We keep losing orders from model-car and model-plane builders because we have no standard-size digital servo for steering and control surfaces. I'd like one that we can sell for about €70, so it should cost about €24 to make. Plan on 30,000 a year. We're a plastics moulding and small-gear shop. Two limits: we can't grind bores under 3 mm, and we have no hob for servo splines.

It has to drop into the usual tray: an opening of 40.5 x 20.5 mm, screws on 48 x 10 mm with rubber grommets, and the output on the centre line, 10 mm from the lead end. Keep it under 48 mm from the base to the top of the horn screw, and under 60 g. It needs the common 25-tooth, 6 mm output spline, a round horn, and a three-wire lead with a J-type plug, for 4.8 to 6 V.

At 6 V I want 0.9 N m at stall, 60° in 0.11 s (545°/s), and no more than 13 W drawn. It swings 60° each way, and should work against 0.3 N m for as long as the driver likes at 25 °C. Stalls last a few seconds, for instance with a wheel against a kerb. People steer with it, so it must answer small corrections quickly, and play at the horn should stay under half a degree. It'll see dust and splashes but won't be under water.

## Design

**What the ratings ask of the train**

Drawing 13 W at 6 V means 2.17 A at stall, or 2.8 Ω in all. A 2.6 Ω motor leaves 0.2 Ω for lead and bridge. Such a motor, 16 x 15 mm, runs at 17,100 rpm and stalls at 7.1 mN m behind that wiring.

- Speed: 545°/s is 90.8 rpm, so the ratio may be at most 17,100 / 90.8 = 188.
- Torque: with 70 % efficiency it must be at least 0.9 / (0.0071 x 0.7) = 181.

I take 187:1. That gives 0.93 N m and 548°/s.

The worst load on the output is a stall against a link. At a horn hole 7.4 mm from the axis, 0.9 N m makes 122 N, which also bends the shaft.

**Motor, sensor and case**

| Choice | Taken | Rejected, and why |
|---|---|---|
| Motor | Brushed, coreless | Iron core: a 10 x 8 mm iron rotor has about 61 g mm². Even at the full 7.1 mN m it takes 15 ms to reach 17,100 rpm, a seventh of the 0.11 s. Brushless: needs a third bridge leg and rotor sensing, against the €24 |
| Angle sensor | Potentiometer on the output shaft | Magnetic encoder: costs more |
| Case | Three moulded pieces | Aluminium: about 12 g of nylon would become 24 g and take 50 g past the 60 g limit; milling also works against the cost |
| Output support | Two ball bearings | Plain bores: at a friction of 0.2, the shaft's side loads would cost about 0.18 N m of the 0.9 |

The height limit leaves at most 20 mm for the motor. It stands upright at the far end, with the potentiometer beside it under the output, the board below and the gears above.

**Fitting 187:1 into a 20 mm width**

Three meshes don't fit. With 3:1 at the output, the other two need 7.9:1 each, and an 11-tooth pinion at module 0.3 would then drive a 26 mm wheel. Four meshes do fit, but laid out in a row their centres add up to 38 mm, more than the inside length of 37.8 mm. So the train folds back and forth between two fixed pins, one 11 mm from the output and the other 9 mm further on:

| Mesh | Teeth | Module | Wheel torque at stall |
|---|---|---|---|
| 1 | 11:49 | 0.3 | 0.03 N m |
| 2 | 12:48 | 0.3 | 0.11 N m |
| 3 | 10:35 | 0.4 | 0.34 N m |
| 4 | 11:33 | 0.5 | 0.93 N m |

The output wheel is 17.1 mm over its tips, in a room about 17.7 mm wide. Gear 2 turns above the motor's own pinion, so its pin stands on a hood over that pinion, open toward gear 1. Wheel 2 is a cup that reaches down over the hood.

**Play against binding**

Moulded centres can be 0.06 mm too close. Each tooth of the last mesh is thinned by 0.023 mm. The 0.046 mm of backlash lets the centres close by 0.046 / (2 tan 20°) = 0.063 mm. Run-out of the teeth has yet to be worked into that sum. More thinning would make room for it, but would add play at the horn. The centre bush is the datum in both cases, because every mesh has a gear on that pin.

**Gears 2 and 3 on 2 mm pins**

Their bores can't be ground after hardening, so they're reamed to 2.03 mm first. The wheels are pressed on knurled seats, which squeezes the bore. Under the seat it is therefore drilled wider: 2.05 mm in pinion 2 and 2.1 mm in pinion 3. A 2.02 mm plug gauge checks each pressed gear.

**Output shaft and stops**

Shaft and wheel are one piece. The bearings stand 14.25 mm apart, centre to centre. The link force acts 9 mm above the upper one and puts 122 x 23.25 / 14.25 = 199 N on it. The tooth force adds 69 N, which makes 268 N of a static 295 N. With the link pulling the other way, the lower bearing takes 124 N of 218 N. At the calculated 0.93 N m the upper one reaches 277 N, so its margin is small: a ball link 2 mm above the horn uses it up, so a stronger bearing has to be found.

A steel pin in the wheel, 6 mm from the axis, meets two moulded abutments at ±92°. That leaves 32° beyond the commanded travel and stays within the potentiometer's 220°. A slit coupler grips the potentiometer's blade without play.

**Pieces and how they're made**

| Piece | Material | Process | What it asks of the shape |
|---|---|---|---|
| Middle and top case, cover | PA6-GF30 | Injection moulding | 0.6° draft, walls near 1 mm, all pulled straight |
| Wheel 1 | Acetal | Moulded round its pinion | Stub teeth to hold it |
| Wheel 2 | Brass | Turned, hobbed | Hollow turned in a second set-up |
| Wheel 3 | 42CrMo4, 45 HRC | Turned, hobbed, hardened | Soft enough for the knurl to bite |
| Pinion 1 | 42CrMo4 | Turned, hobbed | Hobbed right through |
| Pinions 2, 3 | 16MnCr5, case-hardened | Turned, hobbed | Seat smaller than the tooth roots |
| Output gear | 42CrMo4 | Turned, hobbed, milled | Run-out neck under the spline |
| Motor pinion | Brass | Turned, hobbed | Bore to suit a knurled shaft |
| Pin bushes | Phosphor bronze | Turned | Knurled, moulded in |
| Horn, coupler | Acetal | Injection moulding | Lead-ins |
| Grommet | NBR | Rubber moulding | Side core for the lead |
| Board | FR4 | Etched, reflowed | Notches round the corner posts |
| Label, foam pad | PET, foam | Die cut | Plain outlines |
| Motor insulator | PET | Laser cut | Two 1 mm holes, small for a steel-rule die |

At 30,000 a year the moulds pay, and the cost aim also puts plastic in the first wheel, where the tooth force is only 4 N. The last mesh reaches an estimated 1,500 MPa on its flanks, so its teeth are hardened. The spline is 25 square vees, 5.9 over 5.23 mm, which an ordinary cutter mills on an indexing fixture. That is slower than hobbing, but needs no spline hob.

**Bought parts**

Motor, potentiometer, MR106 and MR126 bearings, needle-roller pins, stop pin, shims, screws, O-rings and plug are bought.

**Lead and sealing**

The lead leaves through a grommet at the bottom joint, squeezed by the closed case. The board is notched round the corner posts, which take a pull on the wires. Three looped wires join the potentiometer to the board, and none crosses a moving joint. O-rings seal the shaft, both case joints and the four screws. The two joint rings have 0.5 mm cord in 0.4 mm grooves, a 20 % squeeze.

**Assembly and service**

1. Press the pinion on the motor, then put the motor into the middle case from below and screw it fast from above. Press in the lower bearing and screw in the potentiometer.
2. Slide gear 1 sideways under the hood's bush, then set both pins. Add gear 2, the output gear and gear 3, and grease them.
3. Pick the shim and lower the top case. The middle case's 2 mm lip guides it before the pins enter their bushes, over the last 1.4 mm.
4. Solder the board, seat the grommet, and close the cover with four long screws from below.
5. Push on the horn and screw it down.

The four screws open the case again. The board is soldered to the motor, so the two are replaced together.

**Check against the brief**

- **Tray:** met. The body is 40 x 20 mm, and the output is 10 mm from the lead end. The grommet stands 6.2 mm out, so that end is tilted in first. The 5 mm ear holes stand on 48 x 10 mm, like the screws; on 49 mm their rubber grommets would have to give 0.5 mm at each end.
- **Height:** met, 42.8 mm of 48 mm.
- **Mass:** likely met. The pieces come to about 50 g and 0.3 m of lead to about 4 g; with the spring to come, it has to be weighed against the 60 g.
- **Spline, horn, plug, supply:** met with 25 teeth on 5.9 mm, 6 mm nominal, a round 20.5 mm horn and a three-way J plug. Running at 4.8 V is to be tested.
- **Stall torque, speed, power:** 0.93 N m, 548°/s without load, and 6 x 2.15 = 12.9 W by calculation. The margins are small and are to be tested. The firmware must hold the current to 2.15 A. But 0.006 N m of drag at the output, from seal, grease or spring, takes the speed under 545°/s, so a miss is likely: as 13 W allows no stronger motor, the train's losses must come down, and its ratio with them.
- **Travel:** met, ±60° inside stops at ±92°.
- **0.3 N m without limit:** to be tested. Moving against it takes 0.7 A. In a hot 3.5 Ω winding that is 1.7 W, and at an assumed 50 K/W it gives about 111 °C, of 125 °C allowed. The board's heat adds some 10 K, so there is hardly any margin, and none on a hot day. If the 50 K/W proves higher, the motor needs a better path for its heat. Holding still reaches about 60 °C.
- **Stalls of seconds:** to be tested. A stall's 2.15 A puts 12 W into the winding, so the controller cuts the current to 0.7 A after 2 s. From 111 °C, though, 2 s at 9 W would need over 3 g of copper to stay within 125 °C, so it must cut back sooner when hot. That firmware is still to be written.
- **Quick response:** served by the coreless motor; to be tested.
- **Play under 0.5°:** missed. The teeth alone give 0.50° at nominal centres. Play in pins and bearings brings it to an estimated 0.74°, or 1.2° with all of them shifted sideways, and centres at their far limit add up to 0.46°. Before release a light spiral spring must be added under the output wheel, between shaft and case, to keep teeth, pins and bearings pressed to one side whatever the centres. It does so only against loads below its own torque, which also comes off the stall torque and speed one way, so play, torque and speed are to be tested with it, and its cost is still to be settled. Its torque, its strip, its anchors on shaft and case and the way it's wound at assembly have to be worked out, within the 2.4 mm of height between wheel 1 and the stop pin.
- **Dust and splashes:** to be tested.
- **Cost:** not costed. Pieces, bought parts and assembly must be priced against the €24 before release. The moulded case and first wheel, the brushed motor and the potentiometer serve it.

Known weak spots: about 5 % of servos may run rough at the first mesh, so each gets a no-load current test, and that mesh must be thinned further, which hardly adds play at the horn. Long stalls bed in brass wheel 2. The stop pin marks its abutment at the first hard hit. Endurance tests must settle whether wheel 2 needs a harder metal and the abutments more than 1.6 mm. The cover's edge is only 0.7 mm thick beside the screw heads, and 0.5 mm at its rim. The rim is rounded by 0.2 mm, as a 1 mm radius would let the heads' wells break through it. The model doesn't have the spiral spring yet.

design.py (build123d, millimetres) builds the pieces and their assembly, and ends with product, the parts list, where each made piece names the folder of its shop programs. Its other words: bodies: what moves as one, the first standing still; joins: how the copies of a body hold; joints: a tree, each at 0 in the pose drawn; stops: copies that meet at the end of a range; couples: gears, screws, belts and cables; cables: drawn only; order: each copy with the way it comes from, and how far; show: about six seconds of the product at work; stands: false if it is held, hung or bolted down; mounted: what a wall, door or bench holds; in_place: wound, tied or threaded where it sits; yearly: how many are made in a year; spec: the ratings, loads, sizes and flows of such a product; drives: what moves each axis; tools: tool points with their payload; tolerances: datums, sizes and fits that matter, by piece. Part 1 of 2:

FILE: design.py
"""Standard-size digital servo with a coreless motor, metal gears and a round horn."""
import functools
import math

from build123d import *


# ---- Case. x runs from the cable end to the motor end; heights are above the underside of the bottom cover.
CASE_L, CASE_W, CORNER_R = 40, 20, 1.4
WALL, DRAFT = 1.1, 0.6
LOWER_SEAM, UPPER_SEAM = 2.2, 20.2
OUTPUT_X = -10
LAST_CENTRES = 11
FIRST_CENTRES = 9
CENTRE_X = OUTPUT_X + LAST_CENTRES
MOTOR_X = CENTRE_X + FIRST_CENTRES
TOP_L, TOP_W = 39.8, 19.8  # the top case at its rim
MIDDLE_ROOM = CASE_L - 2 * WALL, CASE_W - 2 * WALL
TOP_ROOM = TOP_L - 2, TOP_W - 2
LEAD_IN, SEAT_LEAD_IN, ROOT_R = 0.2, 0.3, 0.4  # chamfers on small spigots and on bearing seats; fillet at inside corners
BEARING_GRIP = 0.05  # on the outer rings only, which are pressed home to a shoulder
PILOT_PLAY = 0.03  # round the noses of motor and potentiometer
LIP_T, LIP_PLAY, LOWER_LIP_H, UPPER_LIP_H = 0.9, 0.05, 0.8, 2  # locating lips; the upper one guides the top case before the gear pins meet their bushes
SPIGOT = tuple(size - 2 * LIP_PLAY for size in MIDDLE_ROOM)  # over the lips of both joints
RING_CORD, RING_GROOVE_W, RING_GROOVE_H, RING_BEND_R = 0.5, 0.6, 0.4, 1.2  # a splash seal round each lip, squeezed 20 %; the case closes face to face

# Case screws and their corner posts
SCREW_X, SCREW_Y = 17.5, 7.5
SCREW_D, SCREW_L, SCREW_THREAD_L, SCREW_PITCH = 1.8, 26, 10, 0.8
SCREW_HEAD_D, SCREW_HEAD_H = 3.2, 0.9
SCREW_PILOT_D, SCREW_CLEAR_D, SCREW_WELL_D, SCREW_SEAT_Z = 1.5, 2, 3.4, 1
SCREW_GLAND_D, SCREW_GLAND_H = 2.65, 0.55  # for a ring under each head, squeezed 15 % on the plain shank
POST_R, PILOT_TOPS = 2.1, (30.4, 28.2)  # the pilot holes end under the roof, at the cable end and the motor end

# Top case
EAR_Z, EAR_T, EAR_SPAN, EAR_W, EAR_R = 25.3, 2.5, 54.4, 17.8, 0.7
EAR_HOLE_D, EAR_SLOT, EAR_PITCH_X, EAR_PITCH_Y = 5, 3.4, 48, 10  # open holes for rubber grommets, on the standard 48 x 10 servo pattern
EAR_BLEND, EAR_MOUTH_CHAMFER, RIB_W, RIB_H, RIB_END = 0.5, 0.4, 2, 1, 24.7
ROOF_Z, RIDGE_X, EAVES_Z, ROOF_EDGE_R = 32.9, 1, 28.9, 1
BEVEL = 2.7  # of the roof at the cable end
CASE_H = 33.6
PLATE_X0, PLATE_X1, PLATE_W, PLATE_R, PLATE_NOTCH_R = -17.3, 0.1, 17.2, 0.8, 3.1
PAD_X0, PAD_X1, PAD_FOOT_X, PAD_W, PAD_FOOT_W, PAD_R, PAD_Z = 1.2, 14, 16.3, 17, 17.6, 0.7, 33.4
PIN_BUMP_R, STEP_EDGE_R = 1.8, 0.25
LABEL_X, LABEL_L, LABEL_W, LABEL_T, LABEL_R = 7.6, 10.3, 15.5, 0.2, 0.3
LABEL_PLAY, LABEL_DEPTH = 0.1, 0.3
TOWER_D, TOWER_Z, TOWER_DRAFT = 14, 36.4, 6
TOWER_WELL_D, TOWER_WELL_Z, SHAFT_HOLE_D = 12, 35.7, 6.4  # the well clears the hubs of servo savers
CEILING_Z = 32
SEAL_CORD, SEAL_SEAT_D, SEAL_SEAT_H = 1, 7.6, 1.2  # shaft seal, squeezed 20 %
HOUSING_D, GEAR_ROOM_R = 14.6, 8.75  # round the upper bearing, round the output gear
STOP_ANGLE, STOP_T, STOP_Z, STOP_SLANT, STOP_INNER_R = 92, 1.6, 28.5, 20, 6.05  # abutments for the stop pin; the upper bearing passes between them
BUTTRESS_L, BUTTRESS_T, BUTTRESS_R = 3.4, 2, 6.5  # behind each

# Middle case
DECK_Z, DECK_T = 18.4, 1.1  # the motor's face bears on its underside
DECK_TOP = DECK_Z + DECK_T
MOTOR_POCKET_R, PARTITION_T, WING_X = 8.1, 1.2, 4.6
HOOD_R, HOOD_Z, HOOD_ROOF_Z, HOOD_WINDOW = 3.8, 24.6, 23.4, 1  # carries the motor-end pin over the motor pinion
HOOD_INNER_R = 2.8
CUP_R, CUP_Z, RELIEF_D, RELIEF_H = 6.1, 15.4, 8.8, 0.6  # cup under the deck for the lower bearing; its floor is relieved under the inner ring
POT_BOSS_R = 1.9
REST_L, REST_T, REST_Y = 1.4, 0.8, 7.2  # ribs on the cable-end posts, on which the board rests

# Bottom cover
COVER_L, COVER_W, COVER_EDGE_R = 39.8, 19.8, 0.2  # a 1 mm radius would let the screw heads' wells break through the edge
FLOOR_T, LEDGE_L, LEDGE_W, LEDGE_X, LEDGE_GAP = 0.9, 2, 1.8, 13, 0.2
FOAM_L, FOAM_W, FOAM_T, FOAM_R = 4, 13, 2, 0.5  # pad between the cable-end ledges, squeezed 25 %

# ---- Gear train, 187 : 1. Each mesh is (module, pinion teeth, wheel teeth).
MESH_1, MESH_2, MESH_3, MESH_4 = (0.3, 11, 49), (0.3, 12, 48), (0.4, 10, 35), (0.5, 11, 33)
SHIFT, TOPPING = 0.4, 0.15  # in modules: profile shift, plus on the pinions and minus on the wheels; the pinions' tips are cut back to a broad land
PRESSURE_ANGLE = 20
ROOT_FILLET = 0.35  # in modules; it clears the corners of the mating tips
THINNING = {MESH_1: 0.03, MESH_2: 0.03, MESH_3: 0.022, MESH_4: 0.023}  # off each tooth; the last two meshes set the output's backlash, and have no more than runs free on moulded centres
# Pinion 1 is cut from quenched and tempered bar. Pinions 2 and 3 are case-hardened, wheel 3 is hardened through, the output gear at the teeth that mesh.
# The bores of pinions 2 and 3 are too small to grind: they are reamed before hardening
PIN_D, GEAR_BORE_D, BUSH_BORE_D = 2, 2.03, 2.01  # the gears run on the pins, which stand still in the bushes
SEAT_BORE_2, SEAT_BORE_3, SEAT_BORE_RUN_ON = 2.05, 2.1, 0.3  # pinions 2 and 3 are bored wider under their seats, where the wheel's grip closes them
GEAR_GAP, END_PLAY = 0.05, 0.1  # the end play adds up to 0.2 on each pin; wheels that overlap stand 0.4 to 0.5 apart
CENTRE_PIN_L, MOTOR_PIN_L, PIN_TOP_Z = 12.8, 7.8, 32.1  # needle rollers, DIN 5402
CENTRE_PIN_Z, MOTOR_PIN_Z = PIN_TOP_Z - CENTRE_PIN_L, PIN_TOP_Z - MOTOR_PIN_L
BUSH_D, BUSH_L, BUSH_BOSS_R = 3.5, 1.5, 2.7
AXIS_ZONE = 0.12  # position tolerance of each case's bearing seat and motor-end bush, from its centre bush; the moulds' pins are corrected after the first shots
TOP_BUSH_Z = PIN_TOP_Z + END_PLAY - BUSH_L
LOWER_BUSHES = [Location((CENTRE_X, 0, CENTRE_PIN_Z)), Location((MOTOR_X, 0, MOTOR_PIN_Z))]
UPPER_BUSHES = [Location((x, 0, TOP_BUSH_Z + BUSH_L), (180, 0, 0)) for x in (CENTRE_X, MOTOR_X)]
KNURL_GRIP, KNURL_BAND, SMALL_CHAMFER = 0.08, 0.03, 0.1  # interference on the crests of the knurled seats, and its tolerance on pinion 3; edge break
MOTOR_PINION_Z, MOTOR_PINION_L = 19.8, 2.4
PINION_1_Z, PINION_1_L, STUB_D = CENTRE_PIN_Z + BUSH_L + GEAR_GAP, 4.1, 3.9
WHEEL_1_Z, WHEEL_1_T, WHEEL_1_WEB, WHEEL_1_RIM_R = 20, 2, 1, 5.8
PINION_2_Z, PINION_2_SEAT, PINION_2_FACE = MOTOR_PIN_Z + BUSH_L + END_PLAY, 2.1, 2.6
WHEEL_2_Z, WHEEL_2_T, WHEEL_2_BORE, WHEEL_2_WEB, CUP_D, CUP_BORE = 22.5, 2, 3.2, 1.8, 10, 8.2
PINION_3_Z, PINION_3_FACE, PINION_3_SEAT = PINION_1_Z + PINION_1_L + GEAR_GAP, 3.5, 2.1
WHEEL_3_Z, WHEEL_3_T, WHEEL_3_BORE = PINION_3_Z + PINION_3_FACE, 2, 4
WHEEL_2_H = PINION_2_Z + PINION_2_SEAT - WHEEL_2_Z

# Output gear and its bearings, each (bore, outside, width).
# Stalled against a link, in the worst direction, the upper one carries 268 N of its static 295, the lower one 124 N of 218.
LOWER_BEARING, UPPER_BEARING = (6, 10, 2.5), (6, 12, 3)  # MR106 and MR126
LOWER_BEARING_Z, UPPER_BEARING_Z = 16.9, 30.9
SHAFT_END_Z, OUTPUT_Z, OUTPUT_T, SHOULDER_D, SHOULDER_R = 16.7, 25.1, 3, 6.5, 0.5
SHIM_D, SHIM_T, SHIM_PLAY = 7, 0.2, 0.05  # the shim is picked from 0.05 to 0.4 to leave this end play
LOWER_SHOULDER_Z, UPPER_SHOULDER_Z = LOWER_BEARING_Z + LOWER_BEARING[2], UPPER_BEARING_Z - SHIM_PLAY - SHIM_T
JOURNAL_D = UPPER_BEARING[0] - 0.005  # both journals slide into their inner rings
SEAL_Z = UPPER_BEARING_Z + UPPER_BEARING[2]
POCKET_L, POCKET_W, POCKET_R, POCKET_DEPTH = 4.4, 3.6, 1.3, 5  # in the shaft's lower end, for the coupler
HOLLOW_D, HOLLOW_L = 3, 12  # lightens the shaft
COUPLER_L, COUPLER_SLIT_L, COUPLER_GRIP, FINGER_ROOM = 4.9, 3.5, 0.05, 0.1  # tight by the grip in its pocket and on the potentiometer's blade
STOP_PIN_D, STOP_PIN_RIDGE_D, STOP_PIN_L, STOP_PIN_R, STOP_PIN_Z = 2, 2.05, 6, 6, 24.4  # it stands by teeth that never mesh and are left soft
SPLINE_TEETH, SPLINE_D, SPLINE_ROOT_D, SPLINE_Z, SHAFT_TOP_Z = 25, 5.9, 5.23, 36, 39.9  # Futaba 25-tooth spline, 6 mm nominal: 90 degree vees, tips 0.1 wide
# The vees are milled on an indexing fixture, for want of a serration hob
NECK_D, NECK_L = 5.2, 0.8  # run-out under the spline
HORN_THREAD_D, HORN_THREAD_PITCH, HORN_THREAD_L, HORN_TAP_D, HORN_TAP_L = 2.5, 0.45, 6.2, 2.05, 7.6
TRAVEL = 60  # commanded, to each side of neutral

# Horn
HORN_D, HORN_T, HORN_TOP_Z, HORN_ANGLE = 20.5, 2, 41.4, 15 * 360 / SPLINE_TEETH
HORN_Z, HUB_D, SOCKET_D, SPLINE_GRIP = SPLINE_Z, 9.4, 5.4, 0.01  # the socket is tight by the grip on every flank and pushes on by thumb
HORN_HOLE_D, HORN_HOLE_R, HORN_HOLE_PITCH = 1.6, 7.4, 3.5
WELL_D, WELL_Z, RING_D, GROOVE_D, GROOVE_DEPTH, HORN_RIB_W, HORN_RIBS = 5.9, 40.7, 7, 9.2, 0.9, 0.45, 8
HORN_SCREW_L, HORN_SCREW_HEAD_D, HORN_SCREW_HEAD_H, HORN_SCREW_ANGLE = 6, 5, 2.1, 15
HORN_CLEAR_D = 2.7

# ---- Motor, potentiometer and board
MOTOR_D, MOTOR_L, MOTOR_Z, MOTOR_NOSE_D, MOTOR_NOSE_H, MOTOR_SHAFT_D = 16, 15, DECK_Z, 6, 1, 1.5
NOSE_SEAT_R = MOTOR_NOSE_D / 2 + PILOT_PLAY
MOTOR_SCREW_D, MOTOR_SCREW_L, MOTOR_SCREW_Y, MOTOR_SCREW_CLEAR, MOTOR_THREAD_L = 1.6, 3, 6, 1.8, 3
MOTOR_SCREW_HEAD_D, MOTOR_SCREW_HEAD_H = 3.2, 1.3
TERMINAL_D, TERMINAL_L, TERMINAL_X, TERMINAL_Y = 0.9, 1.5, 4, 3.5
POT_L, POT_W, POT_H, POT_NOSE_D, POT_NOSE_H, POT_SHAFT_D = 11, 9.6, 5, 5, 1, 3
POT_FLANGE_T, POT_FLANGE_W, POT_SCREW_Y, POT_SCREW_L = 0.8, 3.6, 6.9, 5
POT_BLADE_T, POT_BLADE_L, POT_SHAFT_L = 1.8, 2.4, 8.6  # the shaft's length counts from the rear face
POT_LUG_X, POT_LUG_PITCH, POT_LUG_L, POT_GAP = 3.5, 2.5, 1.5, 0.2  # with this gap over it, only its flange is clamped
POT_Z = CUP_Z - POT_GAP - POT_H
POT_BOSS_Z = POT_Z + POT_FLANGE_T
BOARD_L, BOARD_W, BOARD_T, BOARD_Z = 35.2, 15.6, 0.8, 2.4
BOARD_PLAY, BOARD_NOTCH_R = 0.1, 1.5  # its notches fit round the corner posts, which take a pull on the lead
BOARD_TOP = BOARD_Z + BOARD_T
LEAD_PAD_X, LEAD_PAD_PITCH, LEAD_HOLE_D, POT_HOLE_D, TERMINAL_HOLE_D = -13.5, 2.2, 1, 0.7, 1.1
POT_PAD_X, POT_PAD_Y, POT_PAD_PITCH = OUTPUT_X + POT_LUG_X, -4, 2
FILM_D, FILM_T, FILM_HOLE_D = 15.8, 0.2, 1  # fills the gap between motor and board

# ---- Lead, grommet, plug and tie
WIRE_D = 1.4
POT_WIRE_D, POT_BEND_R, POT_LOOP_L = 0.6, 2, 4.5
LEAD_Z = BOARD_TOP + WIRE_D / 2
GROMMET_W, GROMMET_H, GROMMET_L, GROMMET_TIP_W, GROMMET_TIP_H = 6.2, 3.4, 6.2, 5.8, 3
GROMMET_RIM, GROMMET_FLANGE = 0.7, 0.9
GROMMET_SQUEEZE = 0.25  # its neck is this much over the notch at top and sides, so the closed case grips the lead
HANK_X, HANK_Y, HANK_ANGLE = -21.1, -38.4, -69.8
PLUG_L, PLUG_W, PLUG_T, PLUG_PITCH, PLUG_S, PLUG_ACROSS, PLUG_TURN = 14.2, 7.8, 2.6, 2.54, 11.5, -1.2, -3  # Futaba J plug
PLUG_RIB_W, PLUG_RIB_T, PLUG_RIB_L, PLUG_MOUTH, PLUG_FUNNEL = 0.9, 0.7, 11, 0.9, 1.7
PLUG_CELL, CONTACT_W, CONTACT_L, PLUG_FRONT = 1.8, 1.6, 10, 1
TIE_W, TIE_T, TIE_WIRE_D, HANK_LAYERS = 3.4, 0.4, 0.8, 5

ON_BASE = (Align.CENTER, Align.CENTER, Align.MIN)
CORNERS = [(i * SCREW_X, j * SCREW_Y) for i in (-1, 1) for j in (-1, 1)]


def level(z):
    return Plane.XY.offset(z)


def lean(height):
    """How far a drafted wall moves over that height."""
    return height * math.tan(math.radians(DRAFT))


def tip_d(module, teeth, shift, thin):
    return module * (teeth + 2 + 2 * shift - 2 * TOPPING * (shift > 0))


def pinion_of(mesh):
    return mesh[0], mesh[1], SHIFT, THINNING[mesh]


def wheel_of(mesh):
    return mesh[0], mesh[2], -SHIFT, THINNING[mesh]


def toothed(module, teeth, shift, thin):
    """Involute outline, with a tooth on +x."""
    alpha, pitch_r = math.radians(PRESSURE_ANGLE), module * teeth / 2
    base_r, root_r = pitch_r * math.cos(alpha), pitch_r - module * (1.25 - shift)
    tip_r, corner = tip_d(module, teeth, shift, thin) / 2, ROOT_FILLET * module
    round_r = root_r + corner
    foot_r = max(base_r, round_r)
    thick = module * (math.pi / 2 + 2 * shift * math.tan(alpha)) - thin

    def half(r):
        a = math.acos(min(base_r / r, 1))
        return thick / (2 * pitch_r) + math.tan(alpha) - alpha - math.tan(a) + a

    def at(r, angle):
        return Vector(r * math.cos(angle), r * math.sin(angle))

    edges, step, flank = [], 2 * math.pi / teeth, (foot_r, (foot_r + tip_r) / 2, tip_r)
    root = [(round_r - corner * math.sin(t), half(foot_r) + corner * (1 - math.cos(t)) / round_r) for t in (0, math.pi / 4, math.pi / 2)]
    floor = root[-1][1]
    for k in range(teeth):
        a = k * step
        for side in (-1, 1):
            edges.append(Edge.make_three_point_arc(*(at(r, a + side * half(r)) for r in flank)))
            edges.append(Edge.make_three_point_arc(*(at(r, a + side * angle) for r, angle in root)))
            if foot_r > round_r:
                edges.append(Edge.make_line(at(round_r, a + side * half(foot_r)), at(foot_r, a + side * half(foot_r))))
        edges.append(Edge.make_three_point_arc(*(at(tip_r, a + side * half(tip_r)) for side in (-1, 0, 1))))
        edges.append(Edge.make_three_point_arc(*(at(root_r, a + angle) for angle in (floor, step / 2, step - floor))))
    return Face(Wire(edges))


def spline_outline(z, outside_d, grip=0):
    """Square vees round a circle, with a tooth on +x; grip moves every flank inward."""
    side = 2 * (SPLINE_D - SPLINE_ROOT_D)
    with BuildSketch(level(z)) as spline:
        Circle(outside_d / 2)
        with PolarLocations(SPLINE_ROOT_D / 2 + (side / 2 - grip) * math.sqrt(2), SPLINE_TEETH, start_angle=180 / SPLINE_TEETH):
            Rectangle(side, side, rotation=45, mode=Mode.SUBTRACT)
    return spline.sketch


def turned(points, x=0):
    """Half section (radius, height) for a revolve about the upright axis at x."""
    return Face(Wire.make_polygon([(x + r, 0, z) for r, z in points]))


def upright(x):
    return Axis((x, 0, 0), (0, 0, 1))


def room_outline(z, length, width, post_r=POST_R, inset=0):
    """Inside of the case walls, less the four corner posts."""
    with BuildSketch(level(z)) as room:
        Rectangle(length - 2 * inset, width - 2 * inset)
        for x, y in CORNERS:
            with Locations((x + math.copysign(post_r, x), y + math.copysign(post_r, y))):
                RectangleRounded(4 * post_r + 2 * inset, 4 * post_r + 2 * inset, post_r + inset, mode=Mode.SUBTRACT)
    return room.sketch


def lip_outline(z):
    """Straight runs of a locating lip, between the corner posts."""
    with BuildSketch(level(z)) as lip:
        with GridLocations(0, SPIGOT[1] - LIP_T, 1, 2):
            Rectangle(2 * (SCREW_X - POST_R) - 1, LIP_T)
        with GridLocations(SPIGOT[0] - LIP_T, 0, 2, 1):
            Rectangle(LIP_T, 2 * (SCREW_Y - POST_R) - 1)
    return lip.sketch


def lip_entry(part):
    """The outer top edges of a lip."""
    return [e for e in part.edges().group_by(Axis.Z)[-1] if abs(e.center().X) > SPIGOT[0] / 2 - 0.01 or abs(e.center().Y) > SPIGOT[1] / 2 - 0.01]


def ring_groove(z):
    """The seal's groove, which runs round lip and screws."""
    with BuildSketch(level(z)) as groove:
        RectangleRounded(*(size + 2 * RING_GROOVE_W for size in SPIGOT), RING_BEND_R + RING_GROOVE_W)
        RectangleRounded(*SPIGOT, RING_BEND_R, mode=Mode.SUBTRACT)
    return groove.sketch


def roof_profile(inset=0):
    """Side view of the top case: bevel, flat roof and the slope down to the motor end."""
    end, slope = CASE_L / 2 + 1, (ROOF_Z - EAVES_Z) / (CASE_L / 2 - RIDGE_X)
    roof = CEILING_Z if inset else ROOF_Z
    bevel_x = -CASE_L / 2 + BEVEL + inset * math.sqrt(2) - (ROOF_Z - roof)
    ridge_x = RIDGE_X + (ROOF_Z - roof - inset) / slope
    with BuildSketch(Plane.XZ) as profile:
        Polygon((-end, 0), (end, 0), (end, EAVES_Z - slope - inset), (ridge_x, roof), (bevel_x, roof), (-end, roof - bevel_x - end), align=None)
    return profile.sketch


@functools.cache
def label_pad(inset=0):
    """The raised pad over gear 2; with an inset, the room under it."""
    with BuildPart() as pad:
        x0 = PAD_X0 - 4 * inset
        for z, x1, width in ((EAVES_Z - inset, PAD_FOOT_X - inset / 2, PAD_FOOT_W), (CEILING_Z if inset else PAD_Z, PAD_X1 - inset / 3, PAD_W)):
            with BuildSketch(level(z)), Locations(((x0 + x1) / 2, 0)):
                RectangleRounded(x1 - x0, width - 2 * inset, PAD_R)
        loft()
        if not inset:
            with Locations((CENTRE_X, 0, CEILING_Z)):
                Cylinder(PIN_BUMP_R, PAD_Z - CEILING_Z, align=ON_BASE)
            fillet(pad.faces().sort_by(Axis.Z)[-1].edges(), STEP_EDGE_R)
    return pad.part


def ears():
    """Both ears with their open holes; the upper face blends into the end walls."""
    with BuildPart() as plate:
        with BuildSketch(Plane.XZ) as side:
            with Locations((0, EAR_Z)):
                Rectangle(EAR_SPAN + 2, EAR_T, align=(Align.CENTER, Align.MIN))
                Rectangle(TOP_L - 0.4, EAR_T + EAR_BLEND + 0.05, align=(Align.CENTER, Align.MIN))
            fillet([v for v in side.vertices().group_by(Axis.Y)[1] if abs(v.X) < TOP_L / 2], EAR_BLEND)
        extrude(amount=EAR_W, both=True)
        with BuildSketch(level(EAR_Z)) as plan:
            RectangleRounded(EAR_SPAN, EAR_W, EAR_R)
            with GridLocations(EAR_PITCH_X, EAR_PITCH_Y, 2, 2):
                Circle(EAR_HOLE_D / 2, mode=Mode.SUBTRACT)
            with GridLocations(EAR_PITCH_X + EAR_HOLE_D, EAR_PITCH_Y, 2, 2):
                Rectangle(EAR_HOLE_D, EAR_SLOT, mode=Mode.SUBTRACT)
            chamfer([v for v in plan.vertices() if abs(v.X) > EAR_SPAN / 2 - 0.01 and abs(v.Y) < EAR_W / 2 - EAR_R - 0.01], EAR_MOUTH_CHAMFER)
        extrude(amount=2 * EAR_T, mode=Mode.INTERSECT)
    return plate.part


@functools.cache
def gear_room():
    """The inside of the top case, with its posts, bosses and abutments left standing."""
    with BuildPart() as under_roof:
        extrude(roof_profile(WALL), amount=CASE_W, both=True)
        add(label_pad(WALL))
    with BuildPart() as room:
        loft([room_outline(z, *TOP_ROOM, inset=lean(z - UPPER_SEAM)) for z in (UPPER_SEAM, ROOF_Z)], ruled=True)
        with Locations((OUTPUT_X, 0, UPPER_SEAM)):
            Cone(GEAR_ROOM_R + lean(OUTPUT_Z - UPPER_SEAM), GEAR_ROOM_R - lean(ROOF_Z - OUTPUT_Z), ROOF_Z - UPPER_SEAM, align=ON_BASE)
        add(under_roof.part, mode=Mode.INTERSECT)
        with Locations((OUTPUT_X, 0, UPPER_BEARING_Z)):
            Cylinder(HOUSING_D / 2, CASE_H - UPPER_BEARING_Z, align=ON_BASE, mode=Mode.SUBTRACT)
        with Locations((CENTRE_X, 0, TOP_BUSH_Z), (MOTOR_X, 0, TOP_BUSH_Z)):
            Cylinder(BUSH_BOSS_R, CASE_H - TOP_BUSH_Z, align=ON_BASE, mode=Mode.SUBTRACT)
        # Bearing seat and seal pocket
        seat_r = (UPPER_BEARING[1] - BEARING_GRIP) / 2
        revolve(turned([(0, UPPER_BEARING_Z), (seat_r + SEAT_LEAD_IN, UPPER_BEARING_Z), (seat_r, UPPER_BEARING_Z + SEAT_LEAD_IN), (seat_r, SEAL_Z),
                        (SEAL_SEAT_D / 2 + LEAD_IN, SEAL_Z), (SEAL_SEAT_D / 2, SEAL_Z + LEAD_IN), (SEAL_SEAT_D / 2, SEAL_Z + SEAL_SEAT_H), (0, SEAL_Z + SEAL_SEAT_H)], OUTPUT_X), upright(OUTPUT_X))
        # Two abutments; their faces are slanted, so that the stop pin meets them well clear of their inner edge
        with BuildSketch(level(STOP_Z)):
            for side in (-1, 1):
                with Locations(Location((OUTPUT_X, 0), side * (180 - STOP_ANGLE))):
                    with Locations(Location((STOP_PIN_R, 0), side * STOP_SLANT)), Locations((0, -side * (STOP_PIN_D + STOP_T) / 2)):
                        Rectangle(2 * (CASE_W / 2 - STOP_PIN_R - WALL / 2), STOP_T)
                    with Locations((BUTTRESS_R, -side * (STOP_PIN_D + STOP_T + BUTTRESS_L) / 2)):
                        Rectangle(BUTTRESS_T, BUTTRESS_L)
            with Locations((OUTPUT_X, 0)):
                Circle(STOP_INNER_R, mode=Mode.SUBTRACT)
                Rectangle(CASE_L, 2 * BUTTRESS_R - BUTTRESS_T, mode=Mode.SUBTRACT)
        extrude(amount=CEILING_Z - STOP_Z, taper=-DRAFT, mode=Mode.SUBTRACT)
        with Locations(*UPPER_BUSHES):
            add(bush_blank())
    return room.part


def bush_blank():
    """The outside of a bush, round which the case is moulded."""
    with BuildPart() as blank:
        Cylinder(BUSH_D / 2, BUSH_L, align=ON_BASE)
        chamfer(blank.edges().group_by(Axis.Z)[0], SMALL_CHAMFER)
    return blank.part


@functools.cache
def make_top_case():
    with BuildPart() as case:
        with BuildSketch(level(UPPER_SEAM)):
            RectangleRounded(TOP_L, TOP_W, CORNER_R)
        extrude(amount=CASE_H - UPPER_SEAM, taper=DRAFT)
        extrude(roof_profile(), amount=CASE_W, both=True, mode=Mode.INTERSECT)
        fillet([e for e in case.edges() if e.bounding_box().min.Z > EAR_Z + 1 and not (e.geom_type == GeomType.LINE and abs(e.center().Y) < 1 and abs(e.center().X) < CASE_L / 2 - 1)], ROOF_EDGE_R)
        # Under the ears the end walls lean the other way, as the mould's core forms them
        for z, length in ((UPPER_SEAM, TOP_L + 0.04), (EAR_Z, TOP_L + 0.04 + 2 * lean(EAR_Z - UPPER_SEAM))):
            with BuildSketch(level(z)):
                Rectangle(length, EAR_W)
        loft(ruled=True)
        add(ears())
        # A rib on each ear
        with BuildSketch(level(EAR_Z + EAR_T)):
            SlotOverall(2 * RIB_END, RIB_W)
        extrude(amount=RIB_H)
        # Raised plate round the output, notched for the bump over the centre pin
        with BuildSketch(level(ROOF_Z - ROOT_R)) as plate:
            with Locations(((PLATE_X0 + PLATE_X1) / 2, 0)):
                RectangleRounded(PLATE_X1 - PLATE_X0, PLATE_W, PLATE_R)
            with Locations((CENTRE_X, 0)):
                Circle(PLATE_NOTCH_R, mode=Mode.SUBTRACT)
            fillet([v for v in plate.vertices() if abs(v.Y) < PLATE_NOTCH_R], 2 * STEP_EDGE_R)
        extrude(amount=CASE_H - ROOF_Z + ROOT_R)
        fillet(case.faces().sort_by(Axis.Z)[-1].edges(), STEP_EDGE_R)
        # Output tower
        with BuildSketch(level(CASE_H)), Locations((OUTPUT_X, 0)):
            Circle(TOWER_D / 2)
        extrude(amount=TOWER_Z - CASE_H, taper=TOWER_DRAFT)
        fillet(case.faces().sort_by(Axis.Z)[-1].edges(), STEP_EDGE_R)
        with Locations((OUTPUT_X, 0, TOWER_WELL_Z)):
            Cylinder(TOWER_WELL_D / 2, TOWER_Z - TOWER_WELL_Z, align=ON_BASE, mode=Mode.SUBTRACT)
        with Locations((OUTPUT_X, 0, SEAL_Z)):
            Cylinder(SHAFT_HOLE_D / 2, TOWER_Z - SEAL_Z, align=ON_BASE, mode=Mode.SUBTRACT)
        # Label pad and its recess
        add(label_pad())
        with BuildSketch(level(PAD_Z)), Locations((LABEL_X, 0)):
            RectangleRounded(LABEL_L + 2 * LABEL_PLAY, LABEL_W + 2 * LABEL_PLAY, LABEL_R)
        extrude(amount=-LABEL_DEPTH, mode=Mode.SUBTRACT)
        add(gear_room(), mode=Mode.SUBTRACT)
        for x, y in CORNERS:
            with Locations((x, y, UPPER_SEAM)):
                Cylinder(SCREW_PILOT_D / 2, PILOT_TOPS[x > 0] - UPPER_SEAM, align=ON_BASE, mode=Mode.SUBTRACT)
                Cone(SCREW_PILOT_D / 2 + LEAD_IN, SCREW_PILOT_D / 2, 2 * LEAD_IN, align=ON_BASE, mode=Mode.SUBTRACT)
    return case.part


@functools.cache
def motor_room():
    """The inside of the middle case: motor pocket and potentiometer room, with the partition and bosses left standing."""
    with BuildPart() as room:
        loft([room_outline(z, *MIDDLE_ROOM, inset=lean(z - LOWER_SEAM)) for z in (LOWER_SEAM, DECK_Z)], ruled=True)
        fillet(room.edges().group_by(Axis.Z)[-1], ROOT_R)
        # The partition follows the motor and runs straight out to the side walls; the board bears on its edge
        slim = lean(DECK_Z - BOARD_TOP)
        with BuildSketch(level(BOARD_TOP)):
            with Locations((MOTOR_X, 0)):
                Circle(MOTOR_POCKET_R + PARTITION_T - slim)
            with Locations((WING_X, 0)):
                Rectangle(PARTITION_T - 2 * slim, CASE_W)
            with Locations((WING_X + PARTITION_T / 2 - slim, 0)):
                Rectangle(CASE_L, 2 * CASE_W, align=(Align.MIN, Align.CENTER), mode=Mode.SUBTRACT)
            with Locations((MOTOR_X, 0)):
                Circle(MOTOR_POCKET_R + slim, mode=Mode.SUBTRACT)
        extrude(amount=DECK_Z - BOARD_TOP, taper=-DRAFT, mode=Mode.SUBTRACT)
        # Rests for the board
        with BuildSketch(level(BOARD_TOP)), Locations((POST_R - SCREW_X, 0)), GridLocations(0, 2 * REST_Y, 1, 2):
            Rectangle(2 * REST_L, REST_T)
        extrude(amount=DECK_Z - BOARD_TOP, taper=-DRAFT, mode=Mode.SUBTRACT)
        # Potentiometer bosses, joined to the side walls, and the lower bearing's cup between them
        with BuildSketch(level(POT_BOSS_Z)):
            with Locations(*[(OUTPUT_X, side * (POT_SCREW_Y + POT_BOSS_R)) for side in (-1, 1)]):
                SlotOverall(4 * POT_BOSS_R, 2 * POT_BOSS_R, rotation=90)
        extrude(amount=DECK_Z - POT_BOSS_Z, taper=-DRAFT, mode=Mode.SUBTRACT)
        with Locations((OUTPUT_X, 0, CUP_Z)):
            Cone(CUP_R, CUP_R + 2 * lean(DECK_Z - CUP_Z), DECK_Z - CUP_Z, align=ON_BASE, mode=Mode.SUBTRACT)
        # Motor nose seat, rising into the hood
        revolve(turned([(0, MOTOR_Z), (NOSE_SEAT_R + SEAT_LEAD_IN, MOTOR_Z), (NOSE_SEAT_R, MOTOR_Z + SEAT_LEAD_IN), (NOSE_SEAT_R, DECK_TOP), (HOOD_INNER_R, HOOD_ROOF_Z), (0, HOOD_ROOF_Z)], MOTOR_X), upright(MOTOR_X))
    return room.part


@functools.cache
def make_middle_case():
    with BuildPart() as case:
        with BuildSketch(level(LOWER_SEAM)):
            RectangleRounded(CASE_L, CASE_W, CORNER_R)
        extrude(amount=UPPER_SEAM - LOWER_SEAM, taper=DRAFT)
        extrude(lip_outline(UPPER_SEAM), amount=UPPER_LIP_H)
        chamfer(lip_entry(case), SEAT_LEAD_IN)
        extrude(ring_groove(UPPER_SEAM), amount=-RING_GROOVE_H, mode=Mode.SUBTRACT)
        # The gear deck is sunk inside the lip
        extrude(room_outline(DECK_TOP, *(size - 2 * LIP_T for size in SPIGOT)), amount=UPPER_SEAM - DECK_TOP, mode=Mode.SUBTRACT)
        # Hood over the motor pinion, open toward gear 1
        with BuildSketch(level(DECK_TOP)), Locations((MOTOR_X, 0)):
            Circle(HOOD_R + lean(HOOD_Z - DECK_TOP))
            with Locations((-HOOD_WINDOW, 0)):
                Rectangle(2 * HOOD_R, 3 * HOOD_R, align=(Align.MAX, Align.CENTER), mode=Mode.SUBTRACT)
        extrude(amount=HOOD_Z - DECK_TOP, taper=DRAFT)
        # Bosses for the two lower bushes
        for x, foot, floor in ((CENTRE_X, DECK_TOP, CENTRE_PIN_Z), (MOTOR_X, HOOD_ROOF_Z, MOTOR_PIN_Z)):
            with Locations((x, 0, foot)):
                Cylinder(BUSH_BOSS_R, floor + BUSH_L - foot, align=ON_BASE)
        with Locations(*LOWER_BUSHES):
            add(bush_blank(), mode=Mode.SUBTRACT)
        add(motor_room(), mode=Mode.SUBTRACT)
        # Seat of the lower bearing and, on the same mould pin, the pilot for the potentiometer's nose
        seat_r, nose_r, floor = (LOWER_BEARING[1] - BEARING_GRIP) / 2, POT_NOSE_D / 2 + PILOT_PLAY, LOWER_BEARING_Z - RELIEF_H
        revolve(turned([(0, DECK_TOP), (seat_r + SEAT_LEAD_IN, DECK_TOP), (seat_r, DECK_TOP - SEAT_LEAD_IN), (seat_r, LOWER_BEARING_Z), (RELIEF_D / 2, LOWER_BEARING_Z),
                        (RELIEF_D / 2, floor), (nose_r, floor), (nose_r, CUP_Z + SEAT_LEAD_IN), (nose_r + SEAT_LEAD_IN, CUP_Z), (0, CUP_Z)], OUTPUT_X), upright(OUTPUT_X), mode=Mode.SUBTRACT)
        # Screw holes
        with Locations(*[(x, y, LOWER_SEAM) for x, y in CORNERS]):
            Cone(SCREW_CLEAR_D / 2 + lean(UPPER_SEAM - LOWER_SEAM), SCREW_CLEAR_D / 2, UPPER_SEAM - LOWER_SEAM, align=ON_BASE, mode=Mode.SUBTRACT)
        with Locations((MOTOR_X, 0, MOTOR_Z)), GridLocations(0, 2 * MOTOR_SCREW_Y, 1, 2):
            Cylinder(MOTOR_SCREW_CLEAR / 2, DECK_T, align=ON_BASE, mode=Mode.SUBTRACT)
        with Locations((OUTPUT_X, 0, POT_BOSS_Z)), GridLocations(0, 2 * POT_SCREW_Y, 1, 2):
            Cylinder(SCREW_PILOT_D / 2, POT_SCREW_L + 1, align=ON_BASE, mode=Mode.SUBTRACT)
        extrude(grommet_notch(), amount=2 * WALL, both=True, mode=Mode.SUBTRACT)
    return case.part


def grommet_notch(grow=0, x=-CASE_L / 2):
    """The notch in the end wall at the bottom joint; with grow, the grommet's neck or flange."""
    half, top = GROMMET_W / 2 + grow, LOWER_SEAM + GROMMET_H + grow
    with BuildSketch(Plane.YZ.offset(x)) as notch:
        Polygon((-half - 2 * lean(GROMMET_H), LOWER_SEAM), (half + 2 * lean(GROMMET_H), LOWER_SEAM), (half, top), (-half, top), align=None)
        fillet(notch.vertices().group_by(Axis.Y)[-1], 0.5)
    return notch.sketch


@functools.cache
def make_bottom_cover():
    with BuildPart() as cover:
        with BuildSketch(level(LOWER_SEAM)):
            RectangleRounded(COVER_L, COVER_W, CORNER_R)
        extrude(amount=LOWER_SEAM, dir=(0, 0, -1), taper=DRAFT)
        fillet(cover.edges().group_by(Axis.Z)[0], COVER_EDGE_R)
        with BuildSketch(level(LOWER_SEAM)):
            add(lip_outline(0))
            with Locations((-CASE_L / 2, 0)):
                Rectangle(4 * WALL, 2 * SCREW_Y, mode=Mode.SUBTRACT)  # the grommet lies here
        extrude(amount=LOWER_LIP_H)
        chamfer(lip_entry(cover), SEAT_LEAD_IN)
        extrude(ring_groove(LOWER_SEAM), amount=-RING_GROOVE_H, mode=Mode.SUBTRACT)
        extrude(room_outline(FLOOR_T, *(size - 2 * LIP_T for size in SPIGOT), SCREW_WELL_D / 2 + LIP_T), amount=LOWER_SEAM - FLOOR_T, mode=Mode.SUBTRACT)
        fillet(cover.edges().filter_by_position(Axis.Z, FLOOR_T - 0.01, FLOOR_T + 0.01), ROOT_R)
        # Four ledges back up the board's edges against a knock; the foam pad holds it up on its rests
        with Locations((0, 0, FLOOR_T)), GridLocations(2 * LEDGE_X, SPIGOT[1] - LEDGE_W, 2, 2):
            Box(LEDGE_L, LEDGE_W, BOARD_Z - LEDGE_GAP - FLOOR_T, align=ON_BASE)
        with Locations(*CORNERS):
            Cylinder(SCREW_WELL_D / 2, SCREW_SEAT_Z, align=ON_BASE, mode=Mode.SUBTRACT)
            Cylinder(SCREW_GLAND_D / 2, SCREW_SEAT_Z + SCREW_GLAND_H, align=ON_BASE, mode=Mode.SUBTRACT)
            Cylinder(SCREW_CLEAR_D / 2, LOWER_SEAM, align=ON_BASE, mode=Mode.SUBTRACT)
    return cover.part


def make_foam_pad():
    """Drawn at its free thickness."""
    with BuildPart() as pad:
        with BuildSketch():
            RectangleRounded(FOAM_L, FOAM_W, FOAM_R)
        extrude(amount=FOAM_T)
    return pad.part


def make_label():
    with BuildPart() as label:
        with BuildSketch():
            RectangleRounded(LABEL_L, LABEL_W, LABEL_R)
        extrude(amount=LABEL_T)
    return label.part


def horn_holes():
    return [(place * Pos(HORN_HOLE_R, k * HORN_HOLE_PITCH)).position for place in PolarLocations(0, 4) for k in (-1, 0, 1)]


@functools.cache
def make_horn():
    height = HORN_TOP_Z - HORN_Z
    with BuildPart() as horn:
        with BuildSketch(level(height - HORN_T)):
            Circle(HORN_D / 2)
            with Locations(*horn_holes()):
                Circle(HORN_HOLE_D / 2, mode=Mode.SUBTRACT)
        extrude(amount=HORN_T)
        Cone(HUB_D / 2 - 2 * lean(height - HORN_T), HUB_D / 2, height - HORN_T, align=ON_BASE)
        fillet(horn.edges().filter_by(GeomType.CIRCLE).filter_by(lambda e: abs(e.radius - HUB_D / 2) < 0.01), ROOT_R)
        # Ring groove with its ribs, and the screw's well
        with BuildSketch(level(height)):
            Circle(GROOVE_D / 2)
            Circle(RING_D / 2, mode=Mode.SUBTRACT)
            with PolarLocations(RING_D / 2, HORN_RIBS):
                Rectangle(GROOVE_D / 2, HORN_RIB_W, mode=Mode.SUBTRACT)
        extrude(amount=-GROOVE_DEPTH, mode=Mode.SUBTRACT)
        with Locations((0, 0, height)):
            CounterBoreHole(HORN_CLEAR_D / 2, WELL_D / 2, HORN_TOP_Z - WELL_Z)
        # Serrated socket and its lead-in
        with BuildSketch():
            add(spline_outline(0, SPLINE_D + 2 * LEAD_IN, SPLINE_GRIP))
            Circle(SOCKET_D / 2)
        extrude(amount=SHAFT_TOP_Z - HORN_Z, mode=Mode.SUBTRACT)
        Cone(SPLINE_D / 2 + LEAD_IN, SPLINE_D / 2 - 2 * LEAD_IN, 3 * LEAD_IN, align=ON_BASE, mode=Mode.SUBTRACT)
    return horn.part

@functools.cache
def make_output_gear():
    """The shaft's lower end lies on z = 0."""
    lower, wheel, upper, spline, top = (z - SHAFT_END_Z for z in (LOWER_SHOULDER_Z, OUTPUT_Z, UPPER_SHOULDER_Z, SPLINE_Z, SHAFT_TOP_Z))
    journal_r, neck = JOURNAL_D / 2, spline - NECK_L
    with BuildPart() as gear:
        extrude(spline_outline(spline, SPLINE_D), amount=top - spline, dir=(0, 0, 1))
        revolve(turned([(SPLINE_D / 2 - 2 * LEAD_IN, top), (SPLINE_D / 2 + LEAD_IN, top), (SPLINE_D / 2 + LEAD_IN, top - 3 * LEAD_IN)]), Axis.Z, mode=Mode.SUBTRACT)
        revolve(turned([(0, 0), (journal_r - SEAT_LEAD_IN, 0), (journal_r, SEAT_LEAD_IN), (journal_r, lower), (SHOULDER_D / 2, lower), (SHOULDER_D / 2, upper), (journal_r, upper),
                        (journal_r, neck - LEAD_IN), (journal_r - SMALL_CHAMFER, neck), (NECK_D / 2, neck), (NECK_D / 2, spline), (0, spline)]), Axis.Z)
        extrude(level(wheel) * toothed(*wheel_of(MESH_4)), amount=OUTPUT_T, dir=(0, 0, 1))
        fillet(gear.edges().filter_by(GeomType.CIRCLE).filter_by(lambda e: abs(e.radius - SHOULDER_D / 2) < 0.01).sort_by(Axis.Z)[1:3], SHOULDER_R)
        # Pocket for the potentiometer's coupler
        with BuildSketch():
            RectangleRounded(POCKET_L, POCKET_W, POCKET_R)
        extrude(amount=POCKET_DEPTH, mode=Mode.SUBTRACT)
        Cylinder(HOLLOW_D / 2, HOLLOW_L, align=ON_BASE, mode=Mode.SUBTRACT)
        with Locations((-STOP_PIN_R, 0, wheel + OUTPUT_T)):
            Hole(STOP_PIN_D / 2, OUTPUT_T)
        with Locations((0, 0, top)):
            Hole(HORN_THREAD_D / 2, HORN_THREAD_L)
            Hole(HORN_TAP_D / 2, HORN_TAP_L)
    return gear.part


def make_coupler():
    """Its head is keyed in the output shaft; its two fingers spring apart on the potentiometer's blade and hold it without play."""
    slit = POT_BLADE_T - COUPLER_GRIP
    with BuildPart() as coupler:
        with BuildSketch(level(COUPLER_SLIT_L)):
            RectangleRounded(POCKET_L + COUPLER_GRIP, POCKET_W + COUPLER_GRIP, POCKET_R + COUPLER_GRIP / 2)
        extrude(amount=COUPLER_L - COUPLER_SLIT_L)
        chamfer(coupler.edges().group_by(Axis.Z)[-1], SEAT_LEAD_IN)
        with BuildSketch():
            RectangleRounded(POCKET_L - 2 * FINGER_ROOM, POCKET_W - 2 * FINGER_ROOM, POCKET_R - FINGER_ROOM)
        extrude(amount=COUPLER_SLIT_L)
        with BuildSketch(Plane.YZ):
            RectangleRounded(slit, 2 * COUPLER_SLIT_L, ROOT_R)
            Trapezoid(slit + 2 * SEAT_LEAD_IN, 2 * SEAT_LEAD_IN, 60, align=(Align.CENTER, Align.MIN))
        extrude(amount=POCKET_L, both=True, mode=Mode.SUBTRACT)
    return coupler.part


def make_motor_pinion():
    with BuildPart() as pinion:
        extrude(toothed(*pinion_of(MESH_1)), amount=MOTOR_PINION_L, dir=(0, 0, 1))
        Hole(MOTOR_SHAFT_D / 2)
        Cone(MOTOR_SHAFT_D / 2 + SMALL_CHAMFER, MOTOR_SHAFT_D / 2, SMALL_CHAMFER, align=ON_BASE, mode=Mode.SUBTRACT)
    return pinion.part


def make_pinion_1():
    """Its teeth run on as stubs, round which wheel 1 is moulded."""
    stub = WHEEL_1_Z + WHEEL_1_T - PINION_1_Z
    with BuildPart() as pinion:
        extrude(toothed(*pinion_of(MESH_2)), amount=PINION_1_L, dir=(0, 0, 1))
        with BuildSketch():
            Circle(STUB_D)
            Circle(STUB_D / 2, mode=Mode.SUBTRACT)
        extrude(amount=stub, mode=Mode.SUBTRACT)
        Hole(GEAR_BORE_D / 2)
    return pinion.part


def wheel_1_blank():
    """A wide rim on a web that stands over the centre bush."""
    with BuildPart() as blank:
        extrude(toothed(*wheel_of(MESH_1)), amount=WHEEL_1_T, dir=(0, 0, 1))
        Cone(WHEEL_1_RIM_R, WHEEL_1_RIM_R - LEAD_IN, WHEEL_1_T - WHEEL_1_WEB, align=ON_BASE, mode=Mode.SUBTRACT)
    return blank.part


def make_wheel_1():
    with BuildPart() as wheel:
        add(wheel_1_blank())
        add(Pos(0, 0, PINION_1_Z - WHEEL_1_Z) * make_pinion_1(), mode=Mode.SUBTRACT)
        Hole(GEAR_BORE_D / 2)
    return wheel.part


def pinion_with_seat(mesh, face, seat_d, seat_l, seat_bore):
    """Teeth from z = 0, and above them the knurled seat that is pressed into the wheel."""
    with BuildPart() as pinion:
        extrude(toothed(*pinion_of(mesh)), amount=face, dir=(0, 0, 1))
        with Locations((0, 0, face)):
            Cylinder((seat_d + KNURL_GRIP) / 2, seat_l, align=ON_BASE)
        chamfer(pinion.edges().group_by(Axis.Z)[-1], SMALL_CHAMFER)
        with Locations((0, 0, face + seat_l)):
            CounterBoreHole(GEAR_BORE_D / 2, seat_bore / 2, seat_l + SEAT_BORE_RUN_ON)
    return pinion.part


def make_pinion_2():
    return pinion_with_seat(MESH_3, PINION_2_FACE, WHEEL_2_BORE, PINION_2_SEAT, SEAT_BORE_2)


def make_pinion_3():
    return pinion_with_seat(MESH_4, PINION_3_FACE, WHEEL_3_BORE, PINION_3_SEAT, SEAT_BORE_3)


def make_wheel_2():
    """A toothed rim on a cup that stands over the hood."""
    with BuildPart() as wheel:
        extrude(toothed(*wheel_of(MESH_2)), amount=WHEEL_2_T, dir=(0, 0, 1))
        Cylinder(CUP_D / 2, WHEEL_2_H, align=ON_BASE)
        chamfer(wheel.edges().group_by(Axis.Z)[-1], LEAD_IN)
        Cylinder(CUP_BORE / 2, WHEEL_2_H - WHEEL_2_WEB, align=ON_BASE, mode=Mode.SUBTRACT)
        with Locations((0, 0, WHEEL_2_H)):
            CounterSinkHole(WHEEL_2_BORE / 2, WHEEL_2_BORE / 2 + SMALL_CHAMFER, counter_sink_angle=90)
    return wheel.part


def make_wheel_3():
    with BuildPart() as wheel:
        extrude(toothed(*wheel_of(MESH_3)), amount=WHEEL_3_T, dir=(0, 0, 1))
        Hole(WHEEL_3_BORE / 2)
        Cone(WHEEL_3_BORE / 2 + SMALL_CHAMFER, WHEEL_3_BORE / 2, SMALL_CHAMFER, align=ON_BASE, mode=Mode.SUBTRACT)
    return wheel.part


def make_bush():
    """Knurled outside and moulded in; its pin slips into the reamed bore from the top."""
    with BuildPart() as bush:
        add(bush_blank())
        with Locations((0, 0, BUSH_L)):
            CounterSinkHole(BUSH_BORE_D / 2, BUSH_BORE_D / 2 + LEAD_IN, counter_sink_angle=90)
    return bush.part


def board_outline():
    with BuildSketch() as outline:
        Rectangle(BOARD_L, BOARD_W)
        with GridLocations(2 * (SCREW_X + POST_R), 2 * (SCREW_Y + POST_R), 2, 2):
            RectangleRounded(4 * POST_R + 2 * BOARD_PLAY, 4 * POST_R + 2 * BOARD_PLAY, BOARD_NOTCH_R, mode=Mode.SUBTRACT)
    return outline.sketch


LEAD_PADS = [(LEAD_PAD_X, k * LEAD_PAD_PITCH) for k in (-1, 0, 1)]  # signal, supply, ground
POT_PADS = [(POT_PAD_X, POT_PAD_Y + k * POT_PAD_PITCH) for k in (-1, 0, 1)]  # reference, wiper, ground
MOTOR_PADS = [(MOTOR_X + TERMINAL_X, k * TERMINAL_Y) for k in (-1, 1)]


def make_board():
    with BuildPart() as board:
        extrude(board_outline(), amount=BOARD_T)
        for pads, d in ((LEAD_PADS, LEAD_HOLE_D), (POT_PADS, POT_HOLE_D), (MOTOR_PADS, TERMINAL_HOLE_D)):
            with Locations(*pads):
                Hole(d / 2)
    return board.part


def make_insulator():
    """Film over the motor's whole rear face; its holes fit the terminals, so that no solder gets past."""
    with BuildPart() as film:
        with BuildSketch():
            Circle(FILM_D / 2)
            with Locations((TERMINAL_X, 0)), GridLocations(0, 2 * TERMINAL_Y, 1, 2):
                Circle(FILM_HOLE_D / 2, mode=Mode.SUBTRACT)
        extrude(amount=FILM_T)
    return film.part


def make_grommet():
    """Sleeve for the flat lead, with a flange inside the case wall; outside it is low enough to tilt into a servo tray."""
    outside, inside = -CASE_L / 2, -CASE_L / 2 + WALL + lean(GROMMET_H)
    with BuildPart() as grommet:
        extrude(grommet_notch(GROMMET_SQUEEZE), amount=inside - outside)
        extrude(grommet_notch(GROMMET_RIM, inside), amount=GROMMET_FLANGE)
        for x, width, height in ((outside, GROMMET_W, GROMMET_H - LEAD_IN), (outside - GROMMET_L, GROMMET_TIP_W, GROMMET_TIP_H)):
            with BuildSketch(Plane.YZ.offset(x)), Locations((0, LEAD_Z)):
                RectangleRounded(width, height, 0.7)
        loft()
        with BuildSketch(Plane.YZ.offset(outside)), Locations((0, LEAD_Z)):
            SlotOverall(3 * WIRE_D, WIRE_D)
        extrude(amount=GROMMET_L, both=True, mode=Mode.SUBTRACT)
    return grommet.part


# ---- Bought parts
def make_motor_can():
    """The front face lies on z = 0. The rear is the plastic brush holder, with the terminals and a hole through which an anvil backs the shaft."""
    with BuildPart() as can:
        with Locations((0, 0, -MOTOR_L)):
            Cylinder(MOTOR_D / 2, MOTOR_L, align=ON_BASE)
        chamfer(can.edges().filter_by(GeomType.CIRCLE), LEAD_IN)
        Cylinder(MOTOR_NOSE_D / 2, MOTOR_NOSE_H, align=ON_BASE)
        with Locations((0, 0, MOTOR_NOSE_H)):
            Hole(MOTOR_SHAFT_D / 2 + 0.02)
        with GridLocations(0, 2 * MOTOR_SCREW_Y, 1, 2):
            Hole(MOTOR_SCREW_D / 2, MOTOR_THREAD_L)
        with Locations((TERMINAL_X, 0, -MOTOR_L - TERMINAL_L)), GridLocations(0, 2 * TERMINAL_Y, 1, 2):
            Cylinder(TERMINAL_D / 2, TERMINAL_L, align=ON_BASE)
    return can.part


def make_motor_shaft():
    """The pinion's bore has the shaft's size, and only the crests of a straight knurl bite in it. The knurl is drawn as a plain band"""
    rear, seat = SEAT_LEAD_IN - MOTOR_L, MOTOR_PINION_Z - MOTOR_Z
    with BuildPart() as shaft:
        with Locations((0, 0, rear)):
            Cylinder(MOTOR_SHAFT_D / 2, seat + MOTOR_PINION_L - rear, align=ON_BASE)
        chamfer(shaft.edges().group_by(Axis.Z)[-1], LEAD_IN)
        with BuildSketch(level(seat + LEAD_IN)):
            Circle((MOTOR_SHAFT_D + KNURL_GRIP) / 2)
        extrude(amount=MOTOR_PINION_L - 3 * LEAD_IN)
    return shaft.part


def make_pot_body():
    """The rear face, with its mounting flange and three lugs, lies on z = 0."""
    with BuildPart() as body:
        with BuildSketch():
            RectangleRounded(POT_L, POT_W, 1)
        extrude(amount=POT_H)
        with BuildSketch():
            SlotCenterToCenter(2 * POT_SCREW_Y, POT_FLANGE_W, rotation=90)
            with GridLocations(0, 2 * POT_SCREW_Y, 1, 2):
                Circle(SCREW_CLEAR_D / 2, mode=Mode.SUBTRACT)
        extrude(amount=POT_FLANGE_T)
        with Locations((0, 0, POT_H)):
            Cylinder(POT_NOSE_D / 2, POT_NOSE_H, align=ON_BASE)
        with Locations((0, 0, POT_H + POT_NOSE_H)):
            Hole(POT_SHAFT_D / 2 + 0.02, POT_H)
        with Locations((POT_LUG_X, 0, -POT_LUG_L)), GridLocations(0, POT_LUG_PITCH, 1, 3):
            Box(0.3, 1, POT_LUG_L, align=ON_BASE)
    return body.part


def make_pot_shaft():
    with BuildPart() as shaft:
        with Locations((0, 0, POT_NOSE_H + END_PLAY)):
            Cylinder(POT_SHAFT_D / 2, POT_SHAFT_L - POT_NOSE_H - END_PLAY, align=ON_BASE)
        with Locations((0, 0, POT_SHAFT_L - POT_BLADE_L)), GridLocations(0, POT_BLADE_T + POT_SHAFT_D, 1, 2):
            Box(POT_SHAFT_D, POT_SHAFT_D, POT_H, align=ON_BASE, mode=Mode.SUBTRACT)
        chamfer(shaft.edges().group_by(Axis.Z)[-1].filter_by(GeomType.LINE), LEAD_IN)
    return shaft.part


def make_bearing_ring(size, outer):
    """One ring of a miniature ball bearing; the outer one takes in the balls and cage"""
    bore, outside, width = size
    land = (outside - bore) / 8
    with BuildPart() as ring:
        with BuildSketch():
            Circle(outside / 2 if outer else bore / 2 + land)
            Circle(bore / 2 + land + 0.03 if outer else bore / 2, mode=Mode.SUBTRACT)
        extrude(amount=width)
        if outer:
            with Locations((0, 0, 0), (0, 0, width)):
                Cylinder(outside / 2 - land, 2 * LEAD_IN, mode=Mode.SUBTRACT)
    return ring.part


def make_pin(d, length):
    with BuildPart() as pin:
        Cylinder(d / 2, length, align=ON_BASE)
        fillet(pin.edges().filter_by(GeomType.CIRCLE), SEAT_LEAD_IN)
    return pin.part


def make_stop_pin():
    """Three grooves in its lower half raise ridges, which bite in a drilled hole."""
    with BuildPart() as pin:
        add(make_pin(STOP_PIN_D, STOP_PIN_L))
        with BuildSketch(level(2 * LEAD_IN)):
            Circle(STOP_PIN_RIDGE_D / 2)
        extrude(amount=STOP_PIN_L / 2)
        with PolarLocations(STOP_PIN_D / 2, 3):
            Box(0.3, 0.3, STOP_PIN_L / 2 + 2 * LEAD_IN, rotation=(0, 0, 45), align=ON_BASE, mode=Mode.SUBTRACT)
    return pin.part


def make_shim():
    with BuildPart() as shim:
        Cylinder(SHIM_D / 2, SHIM_T, align=ON_BASE)
        Hole(UPPER_BEARING[0] / 2 + 0.02)
    return shim.part


def make_pan_screw(d, length, head_d, head_h):
    """Cross-recessed pan head; it bears on z = 0."""
    with BuildPart() as screw:
        with BuildSketch(Plane.XZ):
            with BuildLine():
                Polyline((0, head_h), (0, -length), (0.35 * d, -length), (d / 2, 0.15 * d - length), (d / 2, 0), (head_d / 2, 0), (head_d / 2, 0.4 * head_h))
                ThreePointArc((head_d / 2, 0.4 * head_h), (0.45 * head_d, 0.65 * head_h), (0.36 * head_d, 0.82 * head_h))
                TangentArc((0, head_h), (0.36 * head_d, 0.82 * head_h), tangent=(1, 0))
            make_face()
        revolve(axis=Axis.Z)
        for plane in (Plane.XZ, Plane.YZ):
            with BuildSketch(plane):
                Polygon((-0.1 * head_d, 0.25 * head_h), (0.1 * head_d, 0.25 * head_h), (0.33 * head_d, head_h), (-0.33 * head_d, head_h), align=None)
            extrude(amount=0.07 * head_d, both=True, mode=Mode.SUBTRACT)
        with Locations((0, 0, 0.25 * head_h)):
            Cone(0.08 * head_d, 0.19 * head_d, 0.75 * head_h, align=ON_BASE, mode=Mode.SUBTRACT)
    return screw.part


def make_o_ring(bore, cord):
    with BuildPart() as ring:
        Torus((bore + cord) / 2, cord / 2)
    return ring.part


def make_case_seal():
    """A thin O-ring, as it lies stretched round a lip."""
    with BuildPart() as ring:
        with BuildSketch(mode=Mode.PRIVATE) as plan:
            RectangleRounded(*(size + RING_CORD for size in SPIGOT), RING_BEND_R + RING_CORD / 2)
        path = plan.wire()
        with BuildSketch(Plane(path @ 0, z_dir=path % 0)):
            Circle(RING_CORD / 2)
        sweep(path=path)
    return ring.part


def make_plug():
    """The wires enter at x = 0; the polarising rib is on the signal side."""
    with BuildPart() as plug:
        Box(PLUG_L, PLUG_W, PLUG_T, align=(Align.MIN, Align.CENTER, Align.MIN))
        chamfer(plug.edges().filter_by(Axis.X).group_by(Axis.Z)[-1], 0.3)
        with Locations((PLUG_L - 0.5, -PLUG_W / 2, PLUG_RIB_T)):
            Box(PLUG_RIB_L, PLUG_RIB_W, PLUG_RIB_T, align=Align.MAX)
        with BuildSketch(Plane.YZ), Locations((0, PLUG_T / 2)), GridLocations(PLUG_PITCH, 0, 3, 1):
            Rectangle(PLUG_CELL, PLUG_CELL)
        extrude(amount=PLUG_L - PLUG_FRONT, mode=Mode.SUBTRACT)
        with BuildSketch(Plane.YZ.offset(PLUG_L)), Locations((0, PLUG_T / 2 - 0.2)), GridLocations(PLUG_PITCH, 0, 3, 1):
            Rectangle(PLUG_FUNNEL, PLUG_FUNNEL - 0.3)
        extrude(amount=PLUG_FRONT, dir=(-1, 0, 0), taper=20, mode=Mode.SUBTRACT)
        with Locations((PLUG_L, 0, PLUG_T - 0.55)), GridLocations(0, PLUG_PITCH, 1, 3):
            Box(3 * PLUG_FRONT, PLUG_MOUTH, 0.3, mode=Mode.SUBTRACT)  # release slots
    return plug.part


def make_contact():
    with BuildPart() as contact:
        with BuildSketch(Plane.YZ):
            Rectangle(CONTACT_W, PLUG_CELL)
            Rectangle(WIRE_D, WIRE_D, mode=Mode.SUBTRACT)
        extrude(amount=CONTACT_L)
        with Locations((CONTACT_L / 2, 0, 0)):
            Box(2, CONTACT_W, PLUG_CELL)  # the crimp
    return contact.part
